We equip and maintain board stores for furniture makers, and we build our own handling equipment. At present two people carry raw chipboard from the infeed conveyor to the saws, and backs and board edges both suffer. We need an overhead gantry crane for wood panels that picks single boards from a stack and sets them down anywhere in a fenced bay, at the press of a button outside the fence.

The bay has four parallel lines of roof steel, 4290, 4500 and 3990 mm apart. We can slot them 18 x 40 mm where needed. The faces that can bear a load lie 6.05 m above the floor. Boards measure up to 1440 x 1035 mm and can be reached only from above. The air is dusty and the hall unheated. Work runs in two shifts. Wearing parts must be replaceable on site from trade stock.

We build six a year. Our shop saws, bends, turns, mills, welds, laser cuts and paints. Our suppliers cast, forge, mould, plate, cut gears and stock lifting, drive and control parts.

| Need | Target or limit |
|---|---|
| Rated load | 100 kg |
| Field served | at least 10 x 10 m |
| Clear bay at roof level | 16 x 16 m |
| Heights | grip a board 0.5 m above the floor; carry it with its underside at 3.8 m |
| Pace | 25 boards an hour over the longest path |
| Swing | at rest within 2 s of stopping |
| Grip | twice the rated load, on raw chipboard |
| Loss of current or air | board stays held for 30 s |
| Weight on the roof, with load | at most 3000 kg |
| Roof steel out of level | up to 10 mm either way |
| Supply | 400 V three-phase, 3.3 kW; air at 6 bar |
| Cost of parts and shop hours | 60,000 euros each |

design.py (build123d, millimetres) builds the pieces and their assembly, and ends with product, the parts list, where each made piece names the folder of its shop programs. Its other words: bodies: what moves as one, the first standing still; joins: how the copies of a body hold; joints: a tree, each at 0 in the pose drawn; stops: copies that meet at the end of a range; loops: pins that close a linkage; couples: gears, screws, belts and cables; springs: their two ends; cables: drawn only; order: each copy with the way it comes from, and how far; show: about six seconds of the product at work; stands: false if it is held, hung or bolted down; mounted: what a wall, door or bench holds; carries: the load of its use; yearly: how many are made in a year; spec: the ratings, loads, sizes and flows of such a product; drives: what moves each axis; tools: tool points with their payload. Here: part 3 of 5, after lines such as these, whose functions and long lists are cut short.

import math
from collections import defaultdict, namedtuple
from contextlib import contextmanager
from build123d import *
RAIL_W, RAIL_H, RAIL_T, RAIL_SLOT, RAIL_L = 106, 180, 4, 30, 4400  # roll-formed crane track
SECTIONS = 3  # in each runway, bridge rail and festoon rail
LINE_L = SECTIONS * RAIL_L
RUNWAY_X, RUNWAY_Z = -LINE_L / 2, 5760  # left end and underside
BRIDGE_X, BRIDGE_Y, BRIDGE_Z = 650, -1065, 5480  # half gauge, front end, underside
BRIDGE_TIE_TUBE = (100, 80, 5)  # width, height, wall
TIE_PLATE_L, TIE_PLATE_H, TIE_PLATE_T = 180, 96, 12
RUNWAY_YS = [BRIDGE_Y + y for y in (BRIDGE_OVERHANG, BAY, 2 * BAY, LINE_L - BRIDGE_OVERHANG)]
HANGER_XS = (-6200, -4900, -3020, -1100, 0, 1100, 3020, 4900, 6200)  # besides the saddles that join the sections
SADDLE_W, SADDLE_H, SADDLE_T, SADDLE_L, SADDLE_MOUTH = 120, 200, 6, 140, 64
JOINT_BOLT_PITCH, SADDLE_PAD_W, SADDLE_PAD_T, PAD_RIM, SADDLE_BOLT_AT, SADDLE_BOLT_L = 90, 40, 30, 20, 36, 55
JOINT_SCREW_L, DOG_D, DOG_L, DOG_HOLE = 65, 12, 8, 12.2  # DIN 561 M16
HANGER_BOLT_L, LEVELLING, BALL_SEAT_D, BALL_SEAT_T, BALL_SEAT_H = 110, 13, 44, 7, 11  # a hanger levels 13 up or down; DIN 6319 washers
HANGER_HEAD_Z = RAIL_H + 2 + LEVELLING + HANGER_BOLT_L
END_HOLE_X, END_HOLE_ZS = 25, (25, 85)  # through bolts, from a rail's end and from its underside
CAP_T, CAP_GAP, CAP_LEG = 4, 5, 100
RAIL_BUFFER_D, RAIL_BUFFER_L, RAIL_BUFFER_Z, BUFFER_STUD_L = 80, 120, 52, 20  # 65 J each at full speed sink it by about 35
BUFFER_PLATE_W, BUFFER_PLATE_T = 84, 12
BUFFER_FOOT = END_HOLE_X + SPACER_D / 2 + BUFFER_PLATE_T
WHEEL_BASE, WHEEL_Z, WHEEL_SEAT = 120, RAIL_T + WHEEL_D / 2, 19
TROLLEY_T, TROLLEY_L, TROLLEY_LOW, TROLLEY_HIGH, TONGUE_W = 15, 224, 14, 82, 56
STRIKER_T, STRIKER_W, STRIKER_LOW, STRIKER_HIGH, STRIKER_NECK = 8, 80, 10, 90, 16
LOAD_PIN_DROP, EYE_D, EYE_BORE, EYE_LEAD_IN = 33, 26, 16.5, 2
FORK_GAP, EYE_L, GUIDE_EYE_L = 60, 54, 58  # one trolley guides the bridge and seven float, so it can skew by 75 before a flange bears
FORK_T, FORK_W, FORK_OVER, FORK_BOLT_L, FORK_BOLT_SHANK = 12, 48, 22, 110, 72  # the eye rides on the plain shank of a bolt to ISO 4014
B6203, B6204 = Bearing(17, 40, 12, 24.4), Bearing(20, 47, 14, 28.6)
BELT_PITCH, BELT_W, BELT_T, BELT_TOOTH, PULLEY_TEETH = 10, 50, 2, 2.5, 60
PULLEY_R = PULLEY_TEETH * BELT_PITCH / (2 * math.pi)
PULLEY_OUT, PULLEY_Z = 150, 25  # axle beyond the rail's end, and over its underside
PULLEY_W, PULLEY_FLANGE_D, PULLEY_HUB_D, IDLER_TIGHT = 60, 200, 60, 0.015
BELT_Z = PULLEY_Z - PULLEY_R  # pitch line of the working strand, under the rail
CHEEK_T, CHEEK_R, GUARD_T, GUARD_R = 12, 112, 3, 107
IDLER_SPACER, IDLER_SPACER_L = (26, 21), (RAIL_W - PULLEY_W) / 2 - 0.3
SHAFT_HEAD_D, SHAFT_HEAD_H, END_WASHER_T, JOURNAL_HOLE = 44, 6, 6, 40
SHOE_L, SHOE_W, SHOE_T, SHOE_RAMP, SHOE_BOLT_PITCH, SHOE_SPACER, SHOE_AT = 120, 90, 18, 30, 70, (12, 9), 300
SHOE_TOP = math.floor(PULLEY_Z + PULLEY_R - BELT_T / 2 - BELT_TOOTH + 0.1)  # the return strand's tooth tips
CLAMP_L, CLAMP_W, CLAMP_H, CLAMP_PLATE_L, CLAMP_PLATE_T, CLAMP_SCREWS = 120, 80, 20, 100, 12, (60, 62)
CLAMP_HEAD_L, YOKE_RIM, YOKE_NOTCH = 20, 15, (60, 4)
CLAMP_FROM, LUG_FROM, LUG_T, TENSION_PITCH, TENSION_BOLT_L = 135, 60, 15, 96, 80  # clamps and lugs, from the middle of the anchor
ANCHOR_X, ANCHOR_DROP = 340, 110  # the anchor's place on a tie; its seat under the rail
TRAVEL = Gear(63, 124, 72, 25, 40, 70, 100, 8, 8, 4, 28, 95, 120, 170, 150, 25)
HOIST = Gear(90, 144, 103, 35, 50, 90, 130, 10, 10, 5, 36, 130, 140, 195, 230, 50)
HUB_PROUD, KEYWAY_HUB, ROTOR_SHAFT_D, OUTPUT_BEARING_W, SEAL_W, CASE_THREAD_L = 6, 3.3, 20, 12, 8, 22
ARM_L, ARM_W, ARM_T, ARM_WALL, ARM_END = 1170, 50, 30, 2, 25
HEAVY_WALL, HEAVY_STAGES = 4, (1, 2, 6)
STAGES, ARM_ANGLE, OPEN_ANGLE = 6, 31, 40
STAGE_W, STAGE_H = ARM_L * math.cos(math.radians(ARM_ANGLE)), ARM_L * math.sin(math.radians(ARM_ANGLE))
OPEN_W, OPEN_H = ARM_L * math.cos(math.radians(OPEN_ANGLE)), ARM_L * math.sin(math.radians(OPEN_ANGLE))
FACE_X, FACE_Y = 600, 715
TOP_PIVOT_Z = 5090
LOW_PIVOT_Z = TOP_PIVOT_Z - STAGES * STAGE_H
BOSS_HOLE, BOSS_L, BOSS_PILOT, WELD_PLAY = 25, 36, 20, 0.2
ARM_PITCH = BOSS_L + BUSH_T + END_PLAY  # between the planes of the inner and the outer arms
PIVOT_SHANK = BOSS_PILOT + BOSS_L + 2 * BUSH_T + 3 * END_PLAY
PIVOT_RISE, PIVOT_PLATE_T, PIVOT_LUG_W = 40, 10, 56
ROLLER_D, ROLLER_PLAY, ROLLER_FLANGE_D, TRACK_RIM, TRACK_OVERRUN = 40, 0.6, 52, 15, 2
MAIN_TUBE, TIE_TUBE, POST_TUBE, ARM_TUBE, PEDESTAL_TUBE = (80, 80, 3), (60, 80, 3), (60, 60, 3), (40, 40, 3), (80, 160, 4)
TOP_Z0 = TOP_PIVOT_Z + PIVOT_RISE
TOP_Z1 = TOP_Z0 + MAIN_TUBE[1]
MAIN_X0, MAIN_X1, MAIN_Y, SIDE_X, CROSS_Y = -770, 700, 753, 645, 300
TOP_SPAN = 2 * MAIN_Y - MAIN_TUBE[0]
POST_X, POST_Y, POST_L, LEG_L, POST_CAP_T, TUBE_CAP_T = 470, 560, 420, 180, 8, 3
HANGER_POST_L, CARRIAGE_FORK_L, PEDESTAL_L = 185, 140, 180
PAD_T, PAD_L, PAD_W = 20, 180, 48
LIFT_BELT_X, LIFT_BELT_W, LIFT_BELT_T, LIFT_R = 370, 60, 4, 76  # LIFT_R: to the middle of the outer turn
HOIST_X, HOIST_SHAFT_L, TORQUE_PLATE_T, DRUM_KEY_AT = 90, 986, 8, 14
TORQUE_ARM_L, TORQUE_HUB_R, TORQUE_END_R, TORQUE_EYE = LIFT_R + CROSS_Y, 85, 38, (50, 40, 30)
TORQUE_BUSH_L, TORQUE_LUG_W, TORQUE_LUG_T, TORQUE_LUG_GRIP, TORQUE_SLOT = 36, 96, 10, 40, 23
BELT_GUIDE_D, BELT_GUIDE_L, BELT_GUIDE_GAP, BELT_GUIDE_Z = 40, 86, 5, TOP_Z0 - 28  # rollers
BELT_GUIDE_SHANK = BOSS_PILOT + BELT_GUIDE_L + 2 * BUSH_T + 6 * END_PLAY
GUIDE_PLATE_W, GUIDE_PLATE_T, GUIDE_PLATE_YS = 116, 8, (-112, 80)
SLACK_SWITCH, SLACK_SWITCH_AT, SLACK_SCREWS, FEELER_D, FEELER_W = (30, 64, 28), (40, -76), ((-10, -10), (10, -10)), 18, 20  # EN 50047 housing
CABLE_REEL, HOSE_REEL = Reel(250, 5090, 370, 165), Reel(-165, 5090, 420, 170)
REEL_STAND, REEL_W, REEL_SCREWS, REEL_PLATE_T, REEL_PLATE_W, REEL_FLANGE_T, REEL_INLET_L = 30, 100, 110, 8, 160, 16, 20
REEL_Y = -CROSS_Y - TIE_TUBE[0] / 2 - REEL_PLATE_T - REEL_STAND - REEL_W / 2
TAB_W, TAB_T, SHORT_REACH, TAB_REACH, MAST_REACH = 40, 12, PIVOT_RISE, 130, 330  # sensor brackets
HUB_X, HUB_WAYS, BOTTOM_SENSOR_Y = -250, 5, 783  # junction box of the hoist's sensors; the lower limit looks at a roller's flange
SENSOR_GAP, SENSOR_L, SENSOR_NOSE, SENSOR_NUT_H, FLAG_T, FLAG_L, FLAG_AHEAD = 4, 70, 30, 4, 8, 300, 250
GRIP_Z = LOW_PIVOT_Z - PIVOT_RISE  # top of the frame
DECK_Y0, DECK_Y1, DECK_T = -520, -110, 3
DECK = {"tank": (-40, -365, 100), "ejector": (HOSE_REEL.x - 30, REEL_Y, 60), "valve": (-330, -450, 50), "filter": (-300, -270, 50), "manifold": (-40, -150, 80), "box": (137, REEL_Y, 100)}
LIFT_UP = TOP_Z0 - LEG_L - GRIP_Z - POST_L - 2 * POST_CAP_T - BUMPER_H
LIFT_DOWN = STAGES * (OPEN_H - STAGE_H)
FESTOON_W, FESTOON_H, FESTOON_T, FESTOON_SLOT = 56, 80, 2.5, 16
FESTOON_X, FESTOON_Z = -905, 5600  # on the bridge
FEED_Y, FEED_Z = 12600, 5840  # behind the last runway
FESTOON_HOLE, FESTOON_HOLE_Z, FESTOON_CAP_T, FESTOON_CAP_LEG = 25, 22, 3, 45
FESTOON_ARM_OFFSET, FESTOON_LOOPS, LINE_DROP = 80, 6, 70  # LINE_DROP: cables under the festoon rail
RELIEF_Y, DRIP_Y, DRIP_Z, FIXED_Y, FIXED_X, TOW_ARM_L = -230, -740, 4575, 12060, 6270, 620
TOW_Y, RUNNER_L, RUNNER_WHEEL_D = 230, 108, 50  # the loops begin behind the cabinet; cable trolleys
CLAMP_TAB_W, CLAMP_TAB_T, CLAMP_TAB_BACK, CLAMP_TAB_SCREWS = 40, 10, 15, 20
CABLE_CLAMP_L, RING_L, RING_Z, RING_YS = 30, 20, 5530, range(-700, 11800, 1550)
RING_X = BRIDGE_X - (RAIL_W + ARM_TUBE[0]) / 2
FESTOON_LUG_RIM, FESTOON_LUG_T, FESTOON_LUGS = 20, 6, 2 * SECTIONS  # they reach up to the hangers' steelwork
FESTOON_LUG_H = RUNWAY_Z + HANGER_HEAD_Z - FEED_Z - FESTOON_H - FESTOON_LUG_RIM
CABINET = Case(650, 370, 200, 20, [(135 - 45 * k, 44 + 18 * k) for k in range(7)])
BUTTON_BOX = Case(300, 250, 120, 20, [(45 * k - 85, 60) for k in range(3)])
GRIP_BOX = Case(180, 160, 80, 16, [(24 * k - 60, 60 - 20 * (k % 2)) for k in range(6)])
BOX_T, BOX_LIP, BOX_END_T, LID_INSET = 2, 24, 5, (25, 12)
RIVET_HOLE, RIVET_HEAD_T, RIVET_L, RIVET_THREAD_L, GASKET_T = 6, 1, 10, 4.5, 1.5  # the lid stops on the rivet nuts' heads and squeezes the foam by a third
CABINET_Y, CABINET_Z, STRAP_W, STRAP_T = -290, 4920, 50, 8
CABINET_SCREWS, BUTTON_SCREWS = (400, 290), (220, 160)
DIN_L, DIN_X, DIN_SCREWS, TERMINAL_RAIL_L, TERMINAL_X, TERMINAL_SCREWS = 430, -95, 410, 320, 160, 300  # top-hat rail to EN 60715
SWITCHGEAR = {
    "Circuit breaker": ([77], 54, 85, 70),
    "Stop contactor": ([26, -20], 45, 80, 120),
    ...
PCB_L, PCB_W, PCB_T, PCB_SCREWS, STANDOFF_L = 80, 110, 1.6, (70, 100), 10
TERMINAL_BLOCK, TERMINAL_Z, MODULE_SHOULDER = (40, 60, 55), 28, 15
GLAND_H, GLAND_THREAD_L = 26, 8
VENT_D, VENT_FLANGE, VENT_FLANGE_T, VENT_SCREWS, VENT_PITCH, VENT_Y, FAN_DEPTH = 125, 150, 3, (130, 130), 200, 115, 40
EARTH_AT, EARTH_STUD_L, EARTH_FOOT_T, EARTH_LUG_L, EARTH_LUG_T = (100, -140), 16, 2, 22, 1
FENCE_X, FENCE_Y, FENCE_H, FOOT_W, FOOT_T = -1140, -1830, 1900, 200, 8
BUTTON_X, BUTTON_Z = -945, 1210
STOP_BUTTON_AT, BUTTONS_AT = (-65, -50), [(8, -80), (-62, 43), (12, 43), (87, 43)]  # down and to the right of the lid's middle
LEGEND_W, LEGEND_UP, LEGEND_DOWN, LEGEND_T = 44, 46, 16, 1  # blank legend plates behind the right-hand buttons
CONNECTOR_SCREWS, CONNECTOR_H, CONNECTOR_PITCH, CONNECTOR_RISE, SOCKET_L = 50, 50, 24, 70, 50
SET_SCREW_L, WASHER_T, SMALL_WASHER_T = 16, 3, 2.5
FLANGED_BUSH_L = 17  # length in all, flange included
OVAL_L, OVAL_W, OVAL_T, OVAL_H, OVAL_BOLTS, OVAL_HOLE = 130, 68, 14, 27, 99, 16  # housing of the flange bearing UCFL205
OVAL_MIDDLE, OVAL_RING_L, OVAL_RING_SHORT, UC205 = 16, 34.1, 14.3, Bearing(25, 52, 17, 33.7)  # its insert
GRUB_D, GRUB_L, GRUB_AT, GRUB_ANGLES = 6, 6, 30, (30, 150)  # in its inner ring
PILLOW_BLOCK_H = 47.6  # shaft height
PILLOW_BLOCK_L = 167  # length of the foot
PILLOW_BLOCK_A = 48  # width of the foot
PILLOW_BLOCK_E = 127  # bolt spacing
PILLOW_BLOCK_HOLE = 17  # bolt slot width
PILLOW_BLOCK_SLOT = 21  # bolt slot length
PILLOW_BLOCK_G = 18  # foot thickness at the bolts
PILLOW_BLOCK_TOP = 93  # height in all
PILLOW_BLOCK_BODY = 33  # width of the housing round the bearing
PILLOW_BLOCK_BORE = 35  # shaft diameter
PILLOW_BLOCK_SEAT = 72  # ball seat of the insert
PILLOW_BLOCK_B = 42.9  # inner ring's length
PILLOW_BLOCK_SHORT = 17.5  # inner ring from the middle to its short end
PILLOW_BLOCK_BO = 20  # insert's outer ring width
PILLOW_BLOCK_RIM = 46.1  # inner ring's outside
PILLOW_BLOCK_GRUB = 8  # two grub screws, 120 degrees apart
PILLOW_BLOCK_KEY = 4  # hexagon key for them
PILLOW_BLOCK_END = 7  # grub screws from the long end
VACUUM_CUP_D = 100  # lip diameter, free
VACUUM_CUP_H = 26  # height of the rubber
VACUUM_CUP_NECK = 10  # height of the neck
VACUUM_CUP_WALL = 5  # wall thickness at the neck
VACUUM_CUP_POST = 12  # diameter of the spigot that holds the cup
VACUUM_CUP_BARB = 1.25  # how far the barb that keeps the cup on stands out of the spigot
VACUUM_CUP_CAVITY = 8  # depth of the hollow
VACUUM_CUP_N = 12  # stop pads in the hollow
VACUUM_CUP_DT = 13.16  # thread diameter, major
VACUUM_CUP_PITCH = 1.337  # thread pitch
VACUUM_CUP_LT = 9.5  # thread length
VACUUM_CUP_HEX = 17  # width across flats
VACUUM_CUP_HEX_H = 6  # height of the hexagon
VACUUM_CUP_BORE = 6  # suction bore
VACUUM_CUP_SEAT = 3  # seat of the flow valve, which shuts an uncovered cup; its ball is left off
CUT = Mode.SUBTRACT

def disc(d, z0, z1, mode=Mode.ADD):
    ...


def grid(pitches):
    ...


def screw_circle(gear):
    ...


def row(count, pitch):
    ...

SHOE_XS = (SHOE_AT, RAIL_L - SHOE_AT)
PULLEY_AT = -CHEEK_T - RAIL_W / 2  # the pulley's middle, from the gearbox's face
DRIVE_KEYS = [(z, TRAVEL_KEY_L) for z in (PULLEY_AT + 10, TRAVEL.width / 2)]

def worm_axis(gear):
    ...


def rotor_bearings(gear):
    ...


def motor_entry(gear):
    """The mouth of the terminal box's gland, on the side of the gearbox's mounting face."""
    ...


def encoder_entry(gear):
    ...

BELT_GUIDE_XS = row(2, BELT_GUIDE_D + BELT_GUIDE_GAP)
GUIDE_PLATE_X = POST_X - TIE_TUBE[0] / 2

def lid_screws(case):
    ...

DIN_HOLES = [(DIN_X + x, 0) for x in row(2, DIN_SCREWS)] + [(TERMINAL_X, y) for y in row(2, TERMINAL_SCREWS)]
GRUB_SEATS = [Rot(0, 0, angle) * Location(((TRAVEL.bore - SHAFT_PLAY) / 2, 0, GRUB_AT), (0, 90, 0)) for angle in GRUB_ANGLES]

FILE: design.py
def make_pillow_block_housing():
    hub = PILLOW_BLOCK_TOP - PILLOW_BLOCK_H
    with BuildPart() as housing:
        with BuildSketch():
            RectangleRounded(PILLOW_BLOCK_L, PILLOW_BLOCK_A, 0.3 * PILLOW_BLOCK_A)
        extrude(amount=PILLOW_BLOCK_G)
        fillet(housing.edges().group_by(Axis.Z)[-1], 2)
        with BuildSketch(Plane.XZ):
            with Locations((0, PILLOW_BLOCK_H)):
                Circle(hub)
            Polygon((-1.12 * hub, 0.5 * PILLOW_BLOCK_G), (1.12 * hub, 0.5 * PILLOW_BLOCK_G), (hub, PILLOW_BLOCK_H), (-hub, PILLOW_BLOCK_H), align=None)
        extrude(amount=PILLOW_BLOCK_BODY / 2, both=True)
        split(bisect_by=Plane.XY)  # nothing hangs below the foot
        with Locations(Pos(0, 0, PILLOW_BLOCK_H) * Rot(0, 40, 0)):  # the grease nipple
            Cylinder(3.5, hub + 3, align=(Align.CENTER, Align.CENTER, Align.MIN))
            Cylinder(2.2, hub + 7, align=(Align.CENTER, Align.CENTER, Align.MIN))
        with Locations((0, 0, PILLOW_BLOCK_H)):
            Sphere(PILLOW_BLOCK_SEAT / 2 + 0.2, mode=Mode.SUBTRACT)  # the insert swivels in this seat
        with Locations((0, PILLOW_BLOCK_BODY / 2, PILLOW_BLOCK_H)):
            Box(PILLOW_BLOCK_BO + 0.6, PILLOW_BLOCK_BODY, PILLOW_BLOCK_SEAT + 0.4, mode=Mode.SUBTRACT)  # the insert goes in here, turned on edge
        Box(1.7 * hub, PILLOW_BLOCK_A - 14, 0.6 * PILLOW_BLOCK_G, mode=Mode.SUBTRACT)  # hollow below
        with BuildSketch():
            with Locations((-PILLOW_BLOCK_E / 2, 0), (PILLOW_BLOCK_E / 2, 0)):
                SlotOverall(PILLOW_BLOCK_SLOT, PILLOW_BLOCK_HOLE)
        extrude(amount=PILLOW_BLOCK_G, mode=Mode.SUBTRACT)
    return housing.part


def make_pillow_block_outer_ring():
    with BuildPart() as ring:
        Sphere(PILLOW_BLOCK_SEAT / 2)
        Cylinder(PILLOW_BLOCK_SEAT, PILLOW_BLOCK_BO, mode=Mode.INTERSECT)
        Cylinder(PILLOW_BLOCK_RIM / 2 + 0.05, PILLOW_BLOCK_BO, mode=Mode.SUBTRACT)
        with Locations((0, 0, -PILLOW_BLOCK_BO / 2), (0, 0, PILLOW_BLOCK_BO / 2)):
            Cylinder(0.2 * PILLOW_BLOCK_RIM + 0.3 * PILLOW_BLOCK_SEAT, 2.4, mode=Mode.SUBTRACT)  # the seals lie a little deep
    return Location((0, 0, PILLOW_BLOCK_H), (90, 0, 0)) * ring.part


def make_pillow_block_inner_ring():
    with BuildPart() as ring:
        Cylinder(PILLOW_BLOCK_RIM / 2, PILLOW_BLOCK_B, align=(Align.CENTER, Align.CENTER, Align.MIN))
        chamfer(ring.edges().filter_by(GeomType.CIRCLE), 0.6)
        Cylinder(PILLOW_BLOCK_BORE / 2, 3 * PILLOW_BLOCK_B, mode=Mode.SUBTRACT)
        for turn in (80, -160):
            side = Pos(0, 0, PILLOW_BLOCK_B - PILLOW_BLOCK_END) * Rot(0, 0, turn) * Pos(PILLOW_BLOCK_RIM / 2, 0, 0) * Rot(0, 90, 0)
            with Locations(side):
                Cylinder(PILLOW_BLOCK_GRUB / 2, 1.6, mode=Mode.SUBTRACT)  # a grub screw, just under the surface
            with BuildSketch(Plane(side)):
                RegularPolygon(PILLOW_BLOCK_KEY / math.sqrt(3), 6)
            extrude(amount=-3, mode=Mode.SUBTRACT)
    return Location((0, PILLOW_BLOCK_SHORT, PILLOW_BLOCK_H), (90, 0, 0)) * ring.part


def make_vacuum_cup_fitting():
    up, down = (Align.CENTER, Align.CENTER, Align.MIN), (Align.CENTER, Align.CENTER, Align.MAX)
    with BuildPart() as fitting:
        with BuildSketch():
            RegularPolygon(VACUUM_CUP_HEX / 2, 6, major_radius=False)
        extrude(amount=-VACUUM_CUP_HEX_H)
        Cylinder(VACUUM_CUP_DT / 2, VACUUM_CUP_LT, align=up)
        chamfer(fitting.faces().sort_by(Axis.Z)[-1].edges(), VACUUM_CUP_PITCH * 0.6)
        Cylinder(VACUUM_CUP_POST / 2, VACUUM_CUP_HEX_H + VACUUM_CUP_NECK, align=down)  # the spigot in the cup's neck
        with Locations((0, 0, -VACUUM_CUP_HEX_H - 0.5 * VACUUM_CUP_NECK)):  # barb that keeps the cup on
            Cone(VACUUM_CUP_POST / 2, VACUUM_CUP_POST / 2 + VACUUM_CUP_BARB, 0.4 * VACUUM_CUP_NECK, align=down)
        disc(VACUUM_CUP_BORE, -VACUUM_CUP_H, VACUUM_CUP_LT - 2, CUT)
        Hole(VACUUM_CUP_SEAT / 2)
    return fitting.part


def make_vacuum_cup_cup():
    top, low, b = -VACUUM_CUP_HEX_H, -VACUUM_CUP_HEX_H - VACUUM_CUP_H, VACUUM_CUP_POST / 2
    roof, lip = low + VACUUM_CUP_CAVITY, max(0.4, VACUUM_CUP_WALL / 4)
    with BuildPart() as cup:
        with BuildSketch(Plane.XZ):
            with BuildLine():
                Polyline((b, top), (b + VACUUM_CUP_WALL, top), (b + VACUUM_CUP_WALL, top - VACUUM_CUP_NECK * 0.8), (VACUUM_CUP_D * 0.36 + 0.5, roof + VACUUM_CUP_WALL * 0.7), (VACUUM_CUP_D / 2, low + lip), (VACUUM_CUP_D / 2, low), (VACUUM_CUP_D * 0.33, roof), (b, roof), close=True)
            make_face()
        revolve(axis=Axis.Z)
        with Locations((0, 0, top - 0.5 * VACUUM_CUP_NECK)):  # snaps over the spigot's barb
            Cone(b, b + VACUUM_CUP_BARB, 0.4 * VACUUM_CUP_NECK, align=(Align.CENTER, Align.CENTER, Align.MAX), mode=Mode.SUBTRACT)
        if VACUUM_CUP_N:  # pads that keep the sheet from being drawn in
            with Locations((0, 0, roof - VACUUM_CUP_CAVITY * 0.2)), PolarLocations(VACUUM_CUP_D * 0.25, VACUUM_CUP_N):
                Box(VACUUM_CUP_D * 0.14, VACUUM_CUP_D * 0.04, VACUUM_CUP_CAVITY * 0.6)
    return cup.part


# ================================================================ layout: where each copy sits, what holds it, and its step in the order
X, Y, Z = Vector(1, 0, 0), Vector(0, 1, 0), Vector(0, 0, 1)
FLIP, ABOUT, UPRIGHT, RADIAL = Rot(180, 0, 0), Rot(0, 0, 180), Rot(90, 0, 0), Rot(0, 90, 0)
SIDES = (-1, 1)
PLACES, BODIES, FORKS = (defaultdict(list) for _ in range(3))
JOINS, JOINTS, LOOPS, COUPLES, STOPS, SPRINGS, CABLES, MOUNTED, ORDER = ([] for _ in range(9))
BENCHES = [ORDER]
MOTORS, BUFFERS, TROLLEYS, EYES, ENDS = {}, {}, {}, {}, {}  # ENDS: where a cable or hose ends; it leaves along +z


def frame(origin, x=X, z=Z):
    return Plane(origin, x, z).location


def lying(start, along):
    """The place of a level tube."""
    return frame(start, Z.cross(along), along)


def listed(vector):
    return [c + 0.0 for c in vector]


def spot(place, x=0, y=0, z=0):
    return (place * Pos(x, y, z)).position


def aim(place, direction=Z):
    return spot(place, *direction) - place.position


def fit(piece, places, body, side=Z, travel=40, **joins):
    """One step. The copies come from that side of the first one's own frame. A join names one copy, a tuple of copies for all, or a list with one for each."""
    several = isinstance(places, list)
    places = places if several else [places]
    copies = [f"{piece}-{len(PLACES[piece]) + k + 1}" for k in range(len(places))]
    PLACES[piece] += places
    BODIES[body] += copies
    for kind, hosts in joins.items():
        for k, copy in enumerate(copies):
            mine = hosts[k] if isinstance(hosts, list) else hosts
            JOINS.extend([copy, host, kind] for host in (mine if isinstance(mine, tuple) else [mine]))
    how = {"in_place": side} if isinstance(side, str) else {"from": listed(aim(places[0], side)), "travel": travel}
    BENCHES[-1].append({"put": list(copies), **how})
    return copies if several else copies[0]


@contextmanager
def group(name, side, travel, seating=None):
    """What is built aside, and then goes in as a whole; seating is a last short move across that way."""
    BENCHES.append([])
    yield
    steps = BENCHES.pop()
    how = {"path": [listed(seating), listed(side * travel)]} if seating else {"from": listed(side), "travel": travel}
    BENCHES[-1] += [{"group": name, "steps": steps}, {"put": ["@" + name], **how}]


@contextmanager
def unit():
    """The parts of one bought unit go in together."""
    BENCHES.append([])
    yield
    steps = BENCHES.pop()
    BENCHES[-1].append({**steps[0], "put": [copy for step in steps for copy in step["put"]]})


def screws(d, length, places, body, kind="Screw"):
    """Those in the tapped holes of drives, bearings, clamps and reels go in with thread-locking compound, which no join names"""
    return fit(f"{kind} M{d}x{length}", places, body, travel=length + 2)


def bolts(d, length, places, body):
    return screws(d, length, places, body, "Bolt")


def hinge(name, on, place, moves=None, span=None):
    JOINTS.append({"name": name, "type": "hinge", "on": on, "moves": moves or name, "at": listed(place.position), "axis": listed(aim(place)), **({"range": listed(span)} if span else {})})


def slide(name, on, moves, at, axis, span, kind="slide"):
    JOINTS.append({"name": name, "type": kind, "on": on, "moves": moves, "at": listed(at), "axis": listed(axis), "range": listed(span)})


def couple(follows, drive, ratio, **how):
    COUPLES.append({"follows": follows, "drive": drive, "ratio": round(ratio, 6), **how})


def bushes(places, hosts, body, length=BOSS_L):
    for turn in (Pos(), FLIP):
        fit("Bush", [place * turn * Pos(0, 0, length / 2) for place in places], body, travel=FLANGED_BUSH_L + 3, press=hosts)


def keys(piece, gear, shaft, places, body):
    return fit(piece, [shaft * Pos(gear.bore / 2 - gear.key_depth, 0, z) * RADIAL for z, _ in places], body, travel=10)


def sensor(name, seat, body, face=TAB_T):
    fit("Proximity sensor", seat, body, travel=SENSOR_NOSE + face + 2)
    fit("Sensor nut", seat * Pos(0, 0, face), body, travel=SENSOR_L - SENSOR_NOSE)
    ENDS[name] = seat * Pos(0, 0, SENSOR_L - SENSOR_NOSE)


def plug_base(name, piece, ways, place, body="runways"):
    seat = place * Pos(0, 0, BOX_END_T)
    fit(piece, seat, body, Y, 70)
    screws(5, 12, [place * Pos(x, 0) * FLIP for x in row(2, CONNECTOR_SCREWS)], body)
    ENDS[name] = [seat * Pos(x, SOCKET_L, CONNECTOR_H / 2) * Rot(-90, 0, 0) for x in row(ways, CONNECTOR_PITCH)]


def earth_point(name, place, host, body, travel=20):
    fit("Earth stud", place, body, travel=travel, weld=host)
    fit("Earth lug", place * Pos(0, 0, EARTH_FOOT_T), body, travel=travel)
    fit("Locknut M6", place * Pos(0, 0, EARTH_FOOT_T + EARTH_LUG_T), body, travel=travel)
    ENDS[name + " lug"] = place * Pos(EARTH_LUG_L, 0, EARTH_FOOT_T + 3) * RADIAL


def close_shaft(face, body):
    fit("Shaft washer", face * Pos(0, 0, END_WASHER_T / 2), body)
    screws(10, 25, face * Pos(0, 0, END_WASHER_T), body)


def gear_motor(name, size, gear, face, wall, body, output, span=None):
    worm, spinning = face * worm_axis(gear).location, name + " rotor"
    with unit():
        fit(size + " gear case", face, body, travel=20)
        wheel = fit(size + " worm wheel", face, output)
        fit(size + " output bearing", [face * Pos(0, 0, z) for z in (OUTPUT_BEARING_W, gear.width - 2 * OUTPUT_BEARING_W)], body)
        fit(size + " shaft seal", [face * Pos(0, 0, z - SEAL_W / 2) for z in (0, gear.width)], body)
        fit(size + " motor frame", worm, body)
        fit(size + " rotor bearing", [worm * Pos(0, 0, z) for z in rotor_bearings(gear)], body)
        MOTORS[name] = [fit(size + " stator", worm, body), fit(size + " rotor", worm, spinning)]
        for part, carrier in ((" brake disc", spinning), (" brake magnet", body), (" fan", spinning), (" encoder", body), (" cowl", body)):
            fit(size + part, worm, carrier)
    screws(gear.screw, 25, [face * Pos(x, y, -wall) * FLIP for x, y in screw_circle(gear)], body)
    hinge(output, body, face * Pos(0, 0, gear.width / 2), span=span)
    hinge(spinning, body, worm * Pos(0, 0, gear.flange_at))
    couple(spinning, output, gear.ratio, between=[MOTORS[name][1], wheel], unit=True)
    ENDS[name + " motor"] = worm * Pos(motor_entry(gear)) * UPRIGHT
    ENDS[name + " earth"] = worm * Pos(motor_entry(gear)[0], 0, motor_entry(gear)[2] - 45) * FLIP
    ENDS[name + " encoder"] = worm * Pos(encoder_entry(gear)) * RADIAL


# ---------------------------------------------------------------- runways, bridge and their drives
RUNWAYS = [frame((RUNWAY_X, y, RUNWAY_Z)) for y in RUNWAY_YS]
GIRDERS = [frame((s * BRIDGE_X, BRIDGE_Y, BRIDGE_Z), Y) for s in SIDES]
DRIVEN_RUNWAYS = {"front": RUNWAYS[0], "rear": RUNWAYS[-1]}
FEED_RAIL, CROSS_RAIL = frame((RUNWAY_X, FEED_Y, FEED_Z)), frame((FESTOON_X, BRIDGE_Y, FESTOON_Z), Y)
END_ROOM = BUFFER_FOOT + RAIL_BUFFER_L + STRIKER_T + TROLLEY_L / 2
LONG_RANGE = (RUNWAY_X + END_ROOM + BRIDGE_X, RUNWAY_X + LINE_L - END_ROOM - BRIDGE_X)
CROSS_RANGE = (BRIDGE_Y + END_ROOM + MAIN_Y, BRIDGE_Y + LINE_L - END_ROOM - MAIN_Y)
BRIDGE_HANGS = [line * Pos(s * BRIDGE_X - RUNWAY_X, 0) * UPRIGHT for line in RUNWAYS for s in SIDES]
CARRIAGE_HANGS = [line * Pos(s * MAIN_Y - BRIDGE_Y, 0) * UPRIGHT for line in GIRDERS for s in SIDES]
RUNWAY_ANCHOR, GIRDER_ANCHOR = Pos(ANCHOR_X - RUNWAY_X, 0, BELT_Z), Pos(-BRIDGE_Y, 0, BELT_Z)
MOTOR_PLUG = Pos(LINE_L - 2 * CAP_LEG, -RAIL_W / 2 - CONNECTOR_RISE, RAIL_H / 2) * ABOUT
FEED_PLUG = frame((RUNWAY_X + LINE_L - CAP_LEG, FEED_Y, FEED_Z - CONNECTOR_RISE), -Y, X)
# cable clamps at the towed and at the fixed end of each festoon
FEED_CLAMPS = (frame((-BRIDGE_X, FEED_Y, FEED_Z - LINE_DROP), Y, X), frame((FIXED_X, FEED_Y, FEED_Z - LINE_DROP), -Y, X))
CROSS_CLAMPS = (frame((FESTOON_X, TOW_Y, FESTOON_Z - LINE_DROP), -X, Y), frame((FESTOON_X, FIXED_Y, FESTOON_Z - LINE_DROP), X, Y))
RELIEF_CLAMP = CROSS_CLAMPS[0] * Pos(0, 0, RELIEF_Y - TOW_Y)
UNDER_CLAMP = Pos(0, 0, -CLAMP_TAB_T)
SENSOR_STAND = SENSOR_GAP + SENSOR_NOSE
STATION_SENSOR = frame((BRIDGE_X, RUNWAY_YS[-1] + SADDLE_W / 2 + SENSOR_STAND, BRIDGE_Z + RAIL_H + TAB_REACH), -X, Y)
LIMIT_SENSOR = frame((RAIL_W / 2 - BRIDGE_X + FLAG_T + SENSOR_STAND, MAIN_Y, TOP_Z1 + MAST_REACH), Y, X)
TOP_SENSOR = frame((-POST_X, POST_TUBE[0] / 2 - POST_Y + SENSOR_STAND, TOP_Z0 - MAST_REACH), X, Y)
BOTTOM_SENSOR = frame((OPEN_W - TRACK_OVERRUN - (ARM_L + ROLLER_FLANGE_D) / 2 - SENSOR_STAND, BOTTOM_SENSOR_Y, TOP_PIVOT_Z), Y, -X)


def line_ends(line):
    """Both ends of a line of rails, with x pointing outward."""
    return [line * ABOUT, line * Pos(LINE_L, 0)]


def pulley_axis(end):
    return end * Pos(PULLEY_OUT, 0, PULLEY_Z) * UPRIGHT

def fit_shoes(line, body):
    for x, side in zip(SHOE_XS, SIDES):
        top = line * Pos(RAIL_L + x, 0, SHOE_TOP)
        holes = [top * Pos(0, y) for y in row(2, SHOE_BOLT_PITCH)]
        with group(f"belt shoe {len(PLACES['Belt shoe']) + 1}", aim(line, X * side), RAIL_L + SHOE_AT + SHOE_L):
            fit("Belt shoe", top, body)
            fit("Shoe spacer", [hole * Pos(0, 0, (RAIL_H - RAIL_T - SHOE_TOP) / 2) for hole in holes], body)
        bolts(8, 80, [hole * Pos(0, 0, RAIL_H - SHOE_TOP) for hole in holes], body)


def hang_runways():
    hangers = [line * Pos(x - RUNWAY_X, 0) for line in RUNWAYS for x in HANGER_XS]
    joints = [line * Pos(k * RAIL_L, 0) for line in RUNWAYS for k in range(1, SECTIONS)]
    roof, pad = Pos(0, 0, SADDLE_H - SADDLE_T), Pos(0, 0, SADDLE_PAD_T)
    for kind, places in (("Hanger", hangers), ("Joint", joints)):
        fit(kind + " pad", [at * roof for at in places], "runways", weld=fit(kind + " saddle", places, "runways"))
    for k in range(1, SECTIONS - 1):
        fit("Middle rail", [line * Pos(k * RAIL_L, 0) for line in RUNWAYS], "runways", X, LINE_L - k * RAIL_L)
    for line in DRIVEN_RUNWAYS.values():
        fit_shoes(line, "runways")
    for k in (0, 1):
        rails = fit("End rail", [line_ends(line)[k] * ABOUT for line in RUNWAYS], "runways", -X, RAIL_L)
    fit("Connector plate", [line * MOTOR_PLUG for line in DRIVEN_RUNWAYS.values()], "runways", Y, weld=[rails[0], rails[-1]])
    dogs, clamps = [at * Pos(x, 0) for at in joints for x in row(2, JOINT_BOLT_PITCH)], [at * Pos(SADDLE_BOLT_AT, 0) for at in hangers]
    fit("Jamnut M16", [at * roof * pad for at in dogs], "runways")
    fit("Joint screw", [at * Pos(0, 0, RAIL_H - DOG_L + JOINT_SCREW_L) for at in dogs], "runways", travel=JOINT_SCREW_L + 2)
    fit("Jamnut M12", [at * roof * pad for at in clamps], "runways")
    bolts(12, SADDLE_BOLT_L, [at * Pos(0, 0, RAIL_H + SADDLE_BOLT_L) for at in clamps], "runways")
    heads = [at * Pos(0, 0, HANGER_HEAD_Z) for at in hangers + joints]
    fit("Jamnut M16", [at * roof * pad for at in hangers + joints], "runways")
    MOUNTED.extend(fit("Ball seat", [head * Pos(0, 0, -BALL_SEAT_H) for head in heads], "runways"))
    MOUNTED.extend(bolts(16, HANGER_BOLT_L, heads, "runways"))


def run_in_trolleys(hangs, body, guides):
    """In pairs, one from each end of its line; the last ones guide."""
    for k, hang in enumerate(hangs):
        name, kind = f"{body} trolley {k + 1}", "Guide" if k >= len(hangs) - guides else "Trolley"
        with group(name, aim(hang, X * SIDES[k % 2]), LINE_L):
            carrier = fit("Trolley plate", hang * Pos(0, 0, -TROLLEY_T / 2), name)
            EYES[name] = fit(kind + " eye", hang * Pos(0, -LOAD_PIN_DROP), name, weld=carrier), GUIDE_EYE_L if kind == "Guide" else EYE_L
            strikers = [fit("Trolley striker", hang * Rot(0, 90 * s, 0) * Pos(0, 0, TROLLEY_L / 2), name, weld=carrier) for s in SIDES]
            TROLLEYS[body, k] = strikers[k % 2]
            centres = [hang * Pos(x, WHEEL_Z) for x in row(2, WHEEL_BASE)]
            axles = fit("Trolley axle", centres, name, travel=50, press=carrier)
            for n, hub in enumerate(centre * turn for centre in centres for turn in (Pos(), FLIP)):
                rolling, seat = f"{name} wheel {n + 1}", hub * Pos(0, 0, WHEEL_SEAT)
                with group(rolling, aim(hub), 30):
                    wheel = fit(kind + " wheel", hub, rolling)
                    with unit():
                        fit("Wheel bearing outer", seat, rolling, -Z, 25, press=wheel)
                        fit("Wheel bearing inner", seat, name, press=axles[n // 2])
                fit("Axle circlip", seat * Pos(0, 0, B6203.width), name, travel=10, snap=axles[n // 2])
                hinge(rolling, name, seat * Pos(0, 0, B6203.width / 2))


def fork_places(hang):
    return [hang * Pos(0, -LOAD_PIN_DROP, z) for z in (FORK_GAP / 2, -FORK_GAP / 2 - FORK_T)]


def bolt_to_trolleys(hangs, body, turn):
    eyes, grip = [hang * Pos(0, -LOAD_PIN_DROP) * turn for hang in hangs], Pos(0, 0, FORK_GAP / 2 + FORK_T)
    fit("Fork bolt", [eye * grip for eye in eyes], body, travel=FORK_BOLT_L + 2)
    fit("Locknut M16", [eye * FLIP * grip for eye in eyes], body, travel=31)


def float_trolleys(hangs, body):
    """The locknuts are run up snug, so each trolley floats on its bolt between the plates of its fork."""
    for k, (hang, plates) in enumerate(zip(hangs, FORKS[body])):
        name = f"{body} trolley {k + 1}"
        eye, length = EYES[name]
        ends = row(2, FORK_GAP - length)
        slide(name, body, name, spot(hang, y=-LOAD_PIN_DROP), aim(hang, -Z), ends)
        STOPS.extend({"joint": name, "at": end, "between": [eye, side]} for end, side in zip(ends, plates))


def lug_places(anchor):
    return [anchor * turn * frame((LUG_FROM, 0, 0), Y, X) for turn in (Pos(), ABOUT)]


def weld_anchor(anchor, host, body):
    base = fit("Lug base", anchor * Pos(0, 0, -ANCHOR_DROP - BELT_Z), body, weld=host)
    fit("Tension lug", lug_places(anchor), body, Y, weld=base)


def weld_line(line, body, end_piece, middle_piece):
    """Butt-welded from outside over a copper backing bar, which leaves the running faces flush."""
    start, finish = line_ends(line)
    rails = [fit(end_piece, start * ABOUT, body)]
    for k in range(1, SECTIONS - 1):
        rails.append(fit(middle_piece, line * Pos(k * RAIL_L, 0), body, X, weld=rails[-1]))
    return rails + [fit(end_piece, finish * ABOUT, body, -X, weld=rails[-1])]


def section_at(rails, y):
    return rails[int(y - BRIDGE_Y) // RAIL_L]


def weld_bridge():
    with group("bridge frame", -Z, 150):
        left, right = (weld_line(line, "bridge", "End rail", "Middle rail") for line in GIRDERS)
        small = weld_line(CROSS_RAIL, "bridge", "Festoon end rail", "Festoon middle rail")
        for line, y in zip(RUNWAYS, RUNWAY_YS):
            seats = [lying((s * (BRIDGE_X - RAIL_W / 2), y, BRIDGE_Z + RAIL_H), X * -s) for s in SIDES]
            plates = fit("Tie plate", seats, "bridge", Y, 100, weld=[section_at(left, y), section_at(right, y)])
            start = (RAIL_W / 2 + TIE_PLATE_T - BRIDGE_X, y, RUNWAY_Z - ANCHOR_DROP - BRIDGE_TIE_TUBE[1] / 2)
            tie = fit("Bridge tie", lying(start, X), "bridge", Y, 100, weld=tuple(plates))
            start = (-BRIDGE_X - RAIL_W / 2, y + FESTOON_ARM_OFFSET, RUNWAY_Z - ANCHOR_DROP - ARM_TUBE[1] / 2)
            fit("Festoon arm" if y == RUNWAY_YS[0] else "Festoon stay", lying(start, -X), "bridge", Y, 80, weld=(section_at(left, y), section_at(small, y)))
            if line in DRIVEN_RUNWAYS.values():
                weld_anchor(line * RUNWAY_ANCHOR, tie, "bridge")
        for hang, rails in zip(BRIDGE_HANGS, len(RUNWAYS) * [left, right]):
            FORKS["bridge"].append(fit("Bridge fork", fork_places(hang), "bridge", Y, weld=section_at(rails, hang.position.Y)))
        arm = fit("Bridge tow arm", lying((-BRIDGE_X, FEED_Y + CLAMP_TAB_W, BRIDGE_Z + RAIL_H + ARM_TUBE[1] / 2), -Y), "bridge", Y, weld=left[-1])
        fit("Clamp tab", FEED_CLAMPS[0] * UNDER_CLAMP, "bridge", Y, weld=arm)
        fit("Clamp tab", CROSS_CLAMPS[1] * UNDER_CLAMP, "bridge", Y, weld=small[-1])
        fit("Sensor tab", STATION_SENSOR, "bridge", Y, weld=right[-1])
        fit("Limit flag", [LIMIT_SENSOR * Pos(y + s * (FLAG_L / 2 - FLAG_AHEAD), 0, -SENSOR_STAND - FLAG_T) for y, s in zip(CROSS_RANGE, SIDES)], "bridge", weld=[left[0], left[-1]])
        eyes = [lying((RING_X, y, RING_Z), Y) for y in RING_YS]
        rings = fit("Cable ring", eyes, "bridge", X, weld=[section_at(right, y) for y in RING_YS])
        fit("Ring grommet", eyes, "bridge", -Z, RING_L + 5, press=rings)
        fit_shoes(GIRDERS[1], "bridge")


def drive_head(name, axis, body):
    face, turning = axis * Pos(0, 0, -PULLEY_AT), name + " pulley"
    with group(name + " drive", aim(axis), 120):
        fit("Motor cheek", axis * Pos(0, 0, RAIL_W / 2), body)
        gear_motor(name, "Travel", TRAVEL, face, CHEEK_T, body, turning)
        with group(name + " shaft", aim(axis, -Z), 150):
            fit("Drive shaft", face, turning)
            keys("Travel key", TRAVEL, face, DRIVE_KEYS, turning)
            pulley = fit("Drive pulley", axis, turning, travel=230)
        close_shaft(face * Pos(0, 0, TRAVEL.width + HUB_PROUD), turning)
    return pulley


def fit_journal_bearing(name, seat, body):
    ring = seat * Pos(0, 0, OVAL_MIDDLE - OVAL_RING_SHORT)
    with unit():
        fit("Flange bearing", seat, body)
        fit("Flange bearing outer ring", seat * Pos(0, 0, OVAL_MIDDLE - UC205.width / 2), body)
        fit("Flange bearing inner ring", ring, name + " pulley")
    for grub in GRUB_SEATS:
        fit("Grub screw", ring * grub * Pos(0, 0, GRUB_L), name + " pulley", travel=10)
    holes = [seat * Pos(x, 0, OVAL_T) for x in row(2, OVAL_BOLTS)]
    fit("Washer M12", holes, body)
    bolts(12, 30, [hole * Pos(0, 0, SMALL_WASHER_T) for hole in holes], body)


def idler_head(name, axis, body):
    turning = name + " idler"
    with group(turning, aim(axis), 120):
        axle = fit("Idler axle", axis, body)
        pulley = fit("Idler pulley", axis, turning, travel=90)
        for turn in (Pos(), FLIP):
            seat = axis * turn * Pos(0, 0, PULLEY_W / 2 - B6204.width)
            with unit():
                fit("Idler bearing outer", seat, turning, press=pulley)
                fit("Idler bearing inner", seat, body, press=axle)
            fit("Idler spacer", axis * turn * Pos(0, 0, (PULLEY_W + IDLER_SPACER_L) / 2), body)
        fit("Plain cheek", axis * Pos(0, 0, RAIL_W / 2), body)
        bolts(12, 30, axis * Pos(0, 0, -PULLEY_AT), body)
    hinge(turning, body, axis)
    return pulley


def anchor_belt_end(anchor, lug, body):
    """Two bolts draw the clamp toward the lug and set the belt's tracking, and jam nuts keep them so; gives the clamp block."""
    head = lug * Pos(0, 0, CLAMP_FROM - CLAMP_HEAD_L - LUG_FROM)
    top = anchor * Pos(CLAMP_FROM + CLAMP_L / 2, 0, BELT_T / 2)
    with group(f"belt end {len(PLACES['Clamp block']) + 1}", aim(anchor, Y), 140):
        clamp = fit("Clamp block", top * Pos(0, 0, -BELT_T - CLAMP_H / 2), body)
        fit("Clamp head", head, body, -Z, weld=clamp)
        fit("Belt clamp plate", top, body)
        screws(8, 35, [top * Pos(x, y, CLAMP_PLATE_T) for x, y in grid(CLAMP_SCREWS)], body)
    flanks = [Pos(x, 0) * FLIP for x in row(2, TENSION_PITCH)]
    fit("Jamnut M12", [head * flank for flank in flanks], body, travel=20)
    bolts(12, TENSION_BOLT_L, [lug * flank for flank in flanks], body)
    return clamp


def close_line(line, body, name=None, anchor=None, towed=None, joint=None):
    """Buffers and caps at both ends; a driven line has belt heads for caps, and a belt."""
    wheels = []
    for k, end in enumerate(line_ends(line)):
        holes = [end * Pos(-END_HOLE_X, 0, z) * UPRIGHT for z in END_HOLE_ZS]
        foot = end * frame((-BUFFER_FOOT, 0, RAIL_BUFFER_Z), Y, -X)
        with group(f"rail stop {len(PLACES['Buffer plate']) + 1}", aim(end, X), BUFFER_FOOT + RAIL_BUFFER_L + 5):
            fit("Rail spacer", holes, body, X, weld=fit("Buffer plate", foot * Pos(0, 0, -BUFFER_PLATE_T), body))
            BUFFERS.setdefault((body, k), fit("Rail buffer", foot, body))
        axis, grip = pulley_axis(end), RAIL_W / 2 + (CHEEK_T if name else CAP_T)
        if name:
            driving = k == (body == "runways")
            wheels.insert(0 if driving else 1, (drive_head if driving else idler_head)(name, axis, body))
            with group(f"{name} guard {k + 1}", aim(axis, -Z), 120):
                side = fit("Bearing cheek" if driving else "Plain cheek", axis * Pos(0, 0, PULLEY_AT), body)
                fit("Pulley guard", axis * Pos(0, 0, -RAIL_W / 2), body, weld=side)
            if driving:
                fit_journal_bearing(name, axis * FLIP * Pos(0, 0, grip), body)
                rail_end = min(range(len(PLACES["End rail"])), key=lambda n: (PLACES["End rail"][n].position - end.position).length)
                earth_point(name, end * Pos(END_HOLE_X - CAP_LEG, 0, RAIL_H), f"End rail-{rail_end + 1}", body)
            else:
                bolts(12, 30, axis * FLIP * Pos(0, 0, grip), body)
        else:
            fit("End cap", end, body, X, CAP_LEG + 10)
        bolts(12, 150 if name else 130, [hole * Pos(0, 0, grip) for hole in holes], body)
        fit("Locknut M12", [hole * FLIP * Pos(0, 0, grip) for hole in holes], body, travel=30)
    if name:
        belt = fit("Runway belt" if body == "runways" else "Bridge belt", line * Pos(-PULLEY_OUT, 0, PULLEY_Z) * UPRIGHT, body, "threaded")
        for turn, lug in zip((Pos(), ABOUT), lug_places(line * anchor)):
            clamp = anchor_belt_end(line * anchor * turn, lug, towed)
        ORDER.append(ORDER.pop(next(k for k, step in enumerate(ORDER) if step.get("put") == [belt])))
        for wheel, part, way in zip(wheels, (" pulley", " idler"), (1, -1) if body == "runways" else (-1, 1)):
            couple(name + part, joint, way * math.degrees(1 / PULLEY_R), between=[wheel, clamp], belt=belt)


def clamp_cables(clamp, body):
    fit("Cable clamp", clamp, body)
    screws(6, 40, [clamp * Pos(x, -2 * CLAMP_TAB_BACK, CABLE_CLAMP_L) for x in row(2, CLAMP_TAB_SCREWS)], body)


def hang_festoon(name, line, clamps, body, towed, joint, span):
    """Cable trolleys share the way between the two clamps evenly; gives the stations that carry the cables."""
    start, finish = (clamp * Pos(0, 0, CABLE_CLAMP_L / 2) for clamp in clamps)
    stations = [(body, finish.position)]
    for k in range(1, FESTOON_LOOPS):
        share, runner = k / FESTOON_LOOPS, f"{name} trolley {k}"
        at = finish.position + (start.position - finish.position) * share
        fit("Cable trolley", frame(at + Z * LINE_DROP, aim(line, X)), runner, -X, LINE_L)
        slide(runner, body, runner, at + Z * LINE_DROP, aim(line, X), [share * end for end in span])
        couple(runner, joint, share, cable=True)  # in use the loops tow and push the trolleys one after another
        stations.append((runner, at))
    for clamp, carrier in zip(clamps, (towed, body)):
        clamp_cables(clamp, carrier)
    for end in line_ends(line):
        hole, grip = end * Pos(-FESTOON_HOLE, 0, FESTOON_HOLE_Z) * UPRIGHT, Pos(0, 0, FESTOON_W / 2 + FESTOON_CAP_T)
        fit("Festoon cap", end, body, X, FESTOON_CAP_LEG + 10)
        bolts(8, 80, hole * grip, body)
        fit("Locknut M8", hole * FLIP * grip, body, travel=25)
    return stations + [(towed, start.position)]


def hang_feed_rail():
    rails = weld_line(FEED_RAIL, "runways", "Festoon end rail", "Festoon middle rail")
    lugs = [FEED_RAIL * Pos(LINE_L / 2 + x, FESTOON_LUG_T / 2, FESTOON_H + FESTOON_LUG_H) * UPRIGHT for x in row(FESTOON_LUGS, LINE_L / FESTOON_LUGS)]
    MOUNTED.extend(fit("Festoon lug", lugs, "runways", Y, weld=[rails[k * SECTIONS // FESTOON_LUGS] for k in range(FESTOON_LUGS)]))
    fit("Clamp tab", FEED_CLAMPS[1] * UNDER_CLAMP, "runways", Y, weld=rails[-1])
    fit("Connector plate", FEED_PLUG, "runways", Y, weld=rails[-1])


# ---------------------------------------------------------------- boxes
CABINET_AT = frame((-SIDE_X - MAIN_TUBE[0] / 2 - STRAP_T, CABINET_Y, CABINET_Z), -Y, -X)
BUTTON_BOX_AT = frame((BUTTON_X, FENCE_Y - POST_TUBE[1] / 2 - STRAP_T, BUTTON_Z), -Z, -Y)
DECK_AT = {name: Pos(x, y, GRIP_Z + DECK_T) for name, (x, y, _) in DECK.items()}
GRIP_BOX_AT = DECK_AT["box"] * frame((0, GRIP_BOX.depth / 2, BOX_END_T + GRIP_BOX.length / 2), Z, -Y)
TERMINAL_AT = CABINET_AT * Pos(TERMINAL_X, 0, BOX_T) * Rot(0, 0, 90)
TERMINALS = [TERMINAL_AT * Pos(-x, 0) for x in row(len(CABINET.glands), TERMINAL_BLOCK[0])]  # one block behind each gland
EARTH = CABINET_AT * Pos(*EARTH_AT, BOX_T) * Rot(0, 0, 90)
VENTS = [CABINET_AT * frame((-CABINET.length / 2, 0, 0), -Y, -X) * Pos(x, VENT_Y, BOX_END_T) for x in row(2, VENT_PITCH)]  # upper, lower
BOARD_AT = GRIP_BOX_AT * Pos(0, 0, STANDOFF_L)


def weld_box(name, case, at, body, gland_piece):
    tub = fit(name + " tub", at, body)
    fit(name + " end", at * frame((-case.length / 2, 0, 0), -Y, -X), body, weld=tub)
    wall = at * frame((case.length / 2, 0, 0), Y, X)
    fit(name + " gland plate", wall, body, weld=tub)
    seats = [wall * Pos(x, y, BOX_END_T) for x, y in case.glands]
    fit(gland_piece, seats, body, travel=12)
    fit("Rivet nut", [at * Pos(x, y, case.depth) for x, y in lid_screws(case)], body, travel=15, crimp=tub)
    fit(name + " gasket", at * Pos(0, 0, case.depth), body, glue=tub)
    ENDS[name] = [seat * Pos(0, 0, GLAND_H) for seat in seats]
    return tub


def lid_place(case, at):
    return at * Pos(0, 0, case.depth + RIVET_HEAD_T)


def screw_lid(case, at, body):
    screws(4, 14, [lid_place(case, at) * Pos(x, y, BOX_T) for x, y in lid_screws(case)], body)


def build_cabinet():
    with group("cabinet", -X, 60):
        tub = weld_box("Cabinet", CABINET, CABINET_AT, "carriage", "Large gland")
        earth_point("cabinet", EARTH, tub, "carriage", CABINET.depth)
        for piece, vent in zip(("Outlet filter", "Filter fan"), VENTS):
            fit(piece, vent, "carriage", travel=FAN_DEPTH + 5)
        screws(4, 8, [vent * Pos(x, y, VENT_FLANGE_T) for vent in VENTS for x, y in grid(VENT_SCREWS)], "carriage")
        long_rail = fit("Switchgear rail", CABINET_AT * Pos(DIN_X, 0, BOX_T), "carriage", travel=CABINET.depth)
        short_rail = fit("Terminal rail", TERMINAL_AT, "carriage", travel=CABINET.depth)
        screws(4, 8, [CABINET_AT * Pos(x, y, BOX_T + 1) for x, y in DIN_HOLES], "carriage")
        fit("Locknut M4", [CABINET_AT * Pos(x, y) * FLIP for x, y in DIN_HOLES], "carriage", travel=10)
        for place in TERMINALS:
            fit("Terminal block", place, "carriage", travel=CABINET.depth, snap=short_rail)
        for name, (places, *_) in SWITCHGEAR.items():
            for x in places:
                fit(name, CABINET_AT * Pos(x, 0, BOX_T), "carriage", travel=CABINET.depth, snap=long_rail)
    screws(8, 10, [CABINET_AT * Pos(x, y, BOX_T) for x, y in grid(CABINET_SCREWS)], "carriage")
    with group("cabinet lid", -X, 40):
        lid = lid_place(CABINET, CABINET_AT)
        earth_point("lid", lid * Pos(*EARTH_AT) * ABOUT * FLIP, fit("Cabinet lid", lid, "carriage"), "carriage")
    screw_lid(CABINET, CABINET_AT, "carriage")


def build_button_post():
    base = Pos(FENCE_X, FENCE_Y, FOOT_T)
    plug = base * frame((0, 10 - FOOT_W / 2, CONNECTOR_RISE), -X, Y)
    foot = fit("Post foot", base * Pos(0, 0, -FOOT_T), "runways")
    MOUNTED.append(foot)
    post = fit("Fence post", base, "runways", weld=foot)
    fit("Fence post cap", base * Pos(0, 0, FENCE_H), "runways", weld=post)
    fit("Connector plate", plug, "runways", Y, weld=foot)
    fit("Button box strap", [BUTTON_BOX_AT * Pos(x, 0, -STRAP_T) for x in row(2, BUTTON_SCREWS[0])], "runways", weld=post)
    plug_base("button plug", "Base connector", 3, plug)
    with group("button box", -Y, 40):
        weld_box("Button box", BUTTON_BOX, BUTTON_BOX_AT, "runways", "Large gland")
    screws(8, 10, [BUTTON_BOX_AT * Pos(x, y, BOX_T) for x, y in grid(BUTTON_SCREWS)], "runways")
    with group("button lid", -Y, 60):
        lid = lid_place(BUTTON_BOX, BUTTON_BOX_AT)
        fit("Button box lid", lid, "runways")
        kinds = [("Stop button body", "Stop button head")] + [("Push button body", "Black button")] * 3 + [("Push button body", "Red button")]
        seats = [lid * Pos(x, y, BOX_T) for x, y in [STOP_BUTTON_AT, *BUTTONS_AT]]
        plain, marked = seats[:2], seats[2:]
        fit("Legend plate", marked, "runways")
        for seat, parts in zip(plain + [seat * Pos(0, 0, LEGEND_T) for seat in marked], kinds):
            with unit():
                for part in parts:
                    fit(part, seat, "runways")
        behind = [seat * Pos(0, 0, -BOX_T) * FLIP for seat in seats]
        fit("Stop contact block", behind[0], "runways")
        fit("Contact block", behind[1:], "runways")
    screw_lid(BUTTON_BOX, BUTTON_BOX_AT, "runways")


# ---------------------------------------------------------------- scissors
# each face about its fixed pivots, with x along the tracks and y up, and the side of it that looks outward
FACES = {
    "front": (frame((-ARM_L / 2, -FACE_Y, 0), X, -Y), 1),
    "rear": (frame((-ARM_L / 2, FACE_Y, 0), X, -Y), -1),
    "left": (frame((-FACE_X, -ARM_L / 2, 0), Y, X), -1),
    "right": (frame((FACE_X, -ARM_L / 2, 0), Y, X), 1),
}
INNER, OUTER = -0.5, 0.5  # planes of a face, in pitches


def in_face(face, along, height, plane):
    place, out = FACES[face]
    return place * Pos(along, height, out * plane * ARM_PITCH)


def pivot(face, along, height, plane):
    """A pivot's place, with z outward."""
    return in_face(face, along, height, plane) * (Pos() if FACES[face][1] > 0 else FLIP)


def weld_pivots(hosts, body):
    """Each face's lug and track, on the top frame or on the gripper; gives the lugs' bosses."""
    top = body == "carriage"
    height, turn = (TOP_PIVOT_Z, FLIP) if top else (LOW_PIVOT_Z, Pos())
    bosses = []
    for face, host in zip(FACES, hosts):
        lug, track = (in_face(face, 0, height, plane + top) * turn * Pos(0, 0, -PIVOT_PLATE_T / 2) for plane in (INNER, OUTER))
        fit("Roller track", track, body, Y, weld=host)
        eye = fit("Pivot lug", lug, body, Y, weld=host)
        bosses.append(fit("Bush boss" if top else "Pin boss", pivot(face, 0, height, INNER + top), body, weld=eye))
    return bosses


def pin_pivots(bosses, body, piece="Pivot pin", shank=PIVOT_SHANK):
    fit(piece, [boss * Pos(0, 0, BOSS_L / 2 - BOSS_PILOT + shank) for boss in bosses], body, travel=shank + BOSS_L)
    fit("Locknut M12", [boss * FLIP * Pos(0, 0, BOSS_L / 2) for boss in bosses], body, travel=20)


def fit_roller(face, height, plane, arm, host):
    name, place = f"{face} {host} roller", pivot(face, STAGE_W, height, plane + 1)
    with group(name, aim(place), 50):
        roller = fit("Roller", place, name)
        bushes([place], roller, name)
    pin_pivots([pivot(face, STAGE_W, height, plane)], arm)
    hinge(name, arm, place)
    LOOPS.append({"between": [host, name], "type": "slot", "along": listed(aim(place, X)), "at": listed(place.position), "axis": listed(aim(place))})


def close_loop(first, second, place):
    LOOPS.append({"between": [first, second], "at": listed(place.position), "axis": listed(aim(place))})


def hang_face(face):
    with group(face + " face", -Z, 80):
        for k in range(STAGES):
            high = TOP_PIVOT_Z - k * STAGE_H
            middle, inner, outer = high - STAGE_H / 2, f"{face} inner arm {k + 1}", f"{face} outer arm {k + 1}"
            for body, plane, rise in ((inner, INNER, -1), (outer, OUTER, 1)):
                eyes = [pivot(face, (n + 1) * STAGE_W / 2, middle + n * rise * STAGE_H / 2, plane) for n in (-1, 0, 1)]
                bushed = 0 if body == inner else 3 if k else 2  # the top outer arm holds its roller's pin
                with group(body, aim(eyes[0]) * rise, 60):
                    arm = fit("Heavy arm" if k + 1 in HEAVY_STAGES else "Arm", in_face(face, STAGE_W / 2, middle, plane) * Rot(0, 0, rise * ARM_ANGLE), body)
                    if eyes[bushed:]:
                        fit("Pin boss", eyes[bushed:], body, weld=arm)
                    if bushed:
                        bushes(eyes[:bushed], fit("Bush boss", eyes[:bushed], body, weld=arm), body)
            hinge(f"{face} knee {k + 1}", f"{face} outer arm {k}" if k else "carriage", in_face(face, 0, high, 0), inner)
            hinge(f"{face} cross {k + 1}", inner, in_face(face, STAGE_W / 2, middle, 0), outer)
            pin_pivots([pivot(face, STAGE_W / 2, middle, INNER)] + [pivot(face, 0, high, INNER)] * bool(k), inner)
            if k:
                pin_pivots([pivot(face, STAGE_W, high, INNER)], f"{face} inner arm {k}")
                close_loop(f"{face} inner arm {k}", outer, in_face(face, STAGE_W, high, 0))
    pin_pivots([pivot(face, 0, TOP_PIVOT_Z, INNER)], face + " inner arm 1")
    fit_roller(face, TOP_PIVOT_Z, OUTER, face + " outer arm 1", "carriage")


def pin_face_to_gripper(face):
    pin_pivots([pivot(face, 0, LOW_PIVOT_Z, INNER)], "gripper")
    close_loop("gripper", f"{face} outer arm {STAGES}", in_face(face, 0, LOW_PIVOT_Z, 0))
    fit_roller(face, LOW_PIVOT_Z, INNER, f"{face} inner arm {STAGES}", "gripper")


# ---------------------------------------------------------------- carriage
SHAFT_Z = TOP_Z1 + PAD_T + PILLOW_BLOCK_H
WINCH = frame((0, LIFT_R, SHAFT_Z), -Z, X)
WINCH_RANGE = [math.degrees(drop / LIFT_R) for drop in (-LIFT_UP, LIFT_DOWN)]
PADS = [frame((s * POST_X, LIFT_R, TOP_Z1), Y * s) for s in SIDES]
REELS = {name: frame((reel.x, REEL_Y + REEL_W / 2 + REEL_STAND, reel.z), X, -Y) for name, reel in (("cable reel", CABLE_REEL), ("hose reel", HOSE_REEL))}
POSTS = grid((2 * POST_X, 2 * POST_Y))
TORQUE_ARM = frame((HOIST_X - TORQUE_PLATE_T, LIFT_R, SHAFT_Z), Y, X)
TORQUE_PIVOT = TORQUE_ARM * Pos(-TORQUE_ARM_L, 0, TORQUE_PLATE_T / 2)
GUIDE_PLATES = [lying((s * GUIDE_PLATE_X, 0, BELT_GUIDE_Z), X * -s) for s in SIDES]
BELT_GUIDES = [[at * Pos(x, 0, GUIDE_PLATE_X - LIFT_BELT_X) for x in BELT_GUIDE_XS] for at in GUIDE_PLATES]
BEHIND_GUIDE = Pos(0, 0, (BOSS_PILOT - BELT_GUIDE_SHANK - BOSS_L) / 2)  # from a roller to the boss of its pin
SENSOR_HUB = Pos(HUB_X, CROSS_Y + TIE_TUBE[0] / 2 + CONNECTOR_RISE, TOP_Z0 + 2 * BOX_END_T)


def weld_top_frame():
    level, body = (TOP_Z0 + TOP_Z1) / 2, "carriage"
    mains = fit("Main beam", [lying((MAIN_X0, s * MAIN_Y, level), X) for s in SIDES], body)
    sides = fit("Side beam", [lying((s * SIDE_X, -TOP_SPAN / 2, level), Y) for s in SIDES], body, Y, 90, weld=tuple(mains))
    stringers = fit("Stringer", [lying((s * POST_X, -TOP_SPAN / 2, level), Y) for s in SIDES], body, Y, 90, weld=tuple(mains))
    crosses = fit("Cross member", [lying((TIE_TUBE[0] / 2 - POST_X, s * CROSS_Y, level), X) for s in SIDES], body, Y, 90, weld=tuple(stringers))
    for x, outward in ((MAIN_X0, -X), (MAIN_X1, X)):
        fit("Beam cap", [lying((x, s * MAIN_Y, level), outward) for s in SIDES], body, weld=mains)
    for hang, main in zip(CARRIAGE_HANGS, 2 * mains):
        post = fit("Hanger post", Pos(hang.position.X, hang.position.Y, TOP_Z1), body, weld=main)
        FORKS[body].append(fit("Carriage fork", fork_places(hang), body, Y, 80, weld=post))
    for at, rollers, beam in zip(GUIDE_PLATES, BELT_GUIDES, stringers):
        fit("Pin boss", [roller * BEHIND_GUIDE for roller in rollers], body, weld=fit("Guide plate", at, body, weld=beam))
    legs = [Pos(x, y, TOP_Z0) * FLIP for x, y in POSTS]
    fit("Post cap", [leg * Pos(0, 0, LEG_L) for leg in legs], body, weld=fit("Stop leg", legs, body, weld=[beam for beam in stringers for _ in SIDES]))
    pedestal = fit("Anchor pedestal", lying((SIDE_X, -PEDESTAL_L / 2, TOP_Z1 + PEDESTAL_TUBE[1] / 2), Y), body, Y, weld=sides[1])
    weld_anchor(GIRDERS[1] * GIRDER_ANCHOR, pedestal, body)
    fit("Bearing pad", PADS, body, weld=stringers)
    fit("Torque lug", TORQUE_PIVOT * Pos(0, 0, TORQUE_BUSH_L / 2), body, Y, 50, weld=crosses[0])
    fit("Reel plate", [at * Pos(0, 0, -REEL_PLATE_T) * ABOUT for at in REELS.values()], body, weld=crosses[0])
    fit("Cabinet strap", [CABINET_AT * Pos(x, 0, -STRAP_T) * ABOUT for x in row(2, CABINET_SCREWS[0])], body, weld=sides[0])
    for clamp in (RELIEF_CLAMP, CROSS_CLAMPS[0]):
        arm = fit("Carriage tow arm", lying((-SIDE_X - MAIN_TUBE[0] / 2, clamp.position.Y, level), -X), body, weld=sides[0])
        fit("Tow mast", clamp * UNDER_CLAMP, body, Y, weld=arm)
    fit("Connector plate", SENSOR_HUB, body, Y, weld=crosses[1])
    fit("Short sensor tab", BOTTOM_SENSOR, body, Y, weld=mains[1])
    fit("Sensor mast", LIMIT_SENSOR, body, Y, weld=mains[1])
    fit("Sensor mast", TOP_SENSOR, body, Y, weld=stringers[0])
    earth_point("hoist", frame((HOIST_X + HOIST.width / 2, CROSS_Y - TIE_TUBE[0] / 2, level), -Z, -Y), crosses[1], body)
    return weld_pivots(mains + sides, body)

def fit_belt_guides():
    """Each belt leaves its drum between two rollers, over a switch that feels it."""
    for side, at, rollers in zip(("left", "right"), GUIDE_PLATES, BELT_GUIDES):
        for k, place in enumerate(rollers):
            name = f"{side} belt roller {k + 1}"
            with group(name, aim(place), 40):
                bushes([place], fit("Belt guide", place, name), name, BELT_GUIDE_L)
            pin_pivots([place * BEHIND_GUIDE], "carriage", "Belt guide pin", BELT_GUIDE_SHANK)
            hinge(name, "carriage", place)
        seat, (width, length, depth) = at * Pos(*SLACK_SWITCH_AT, GUIDE_PLATE_T), SLACK_SWITCH
        with unit():
            fit("Slack switch", seat, "carriage")
            fit("Slack feeler", seat, "carriage")
        screws(4, 35, [seat * Pos(x, y, depth) for x, y in SLACK_SCREWS], "carriage")
        ENDS[side + " slack switch"] = seat * Pos(width, 10 - length / 2, depth / 2) * RADIAL
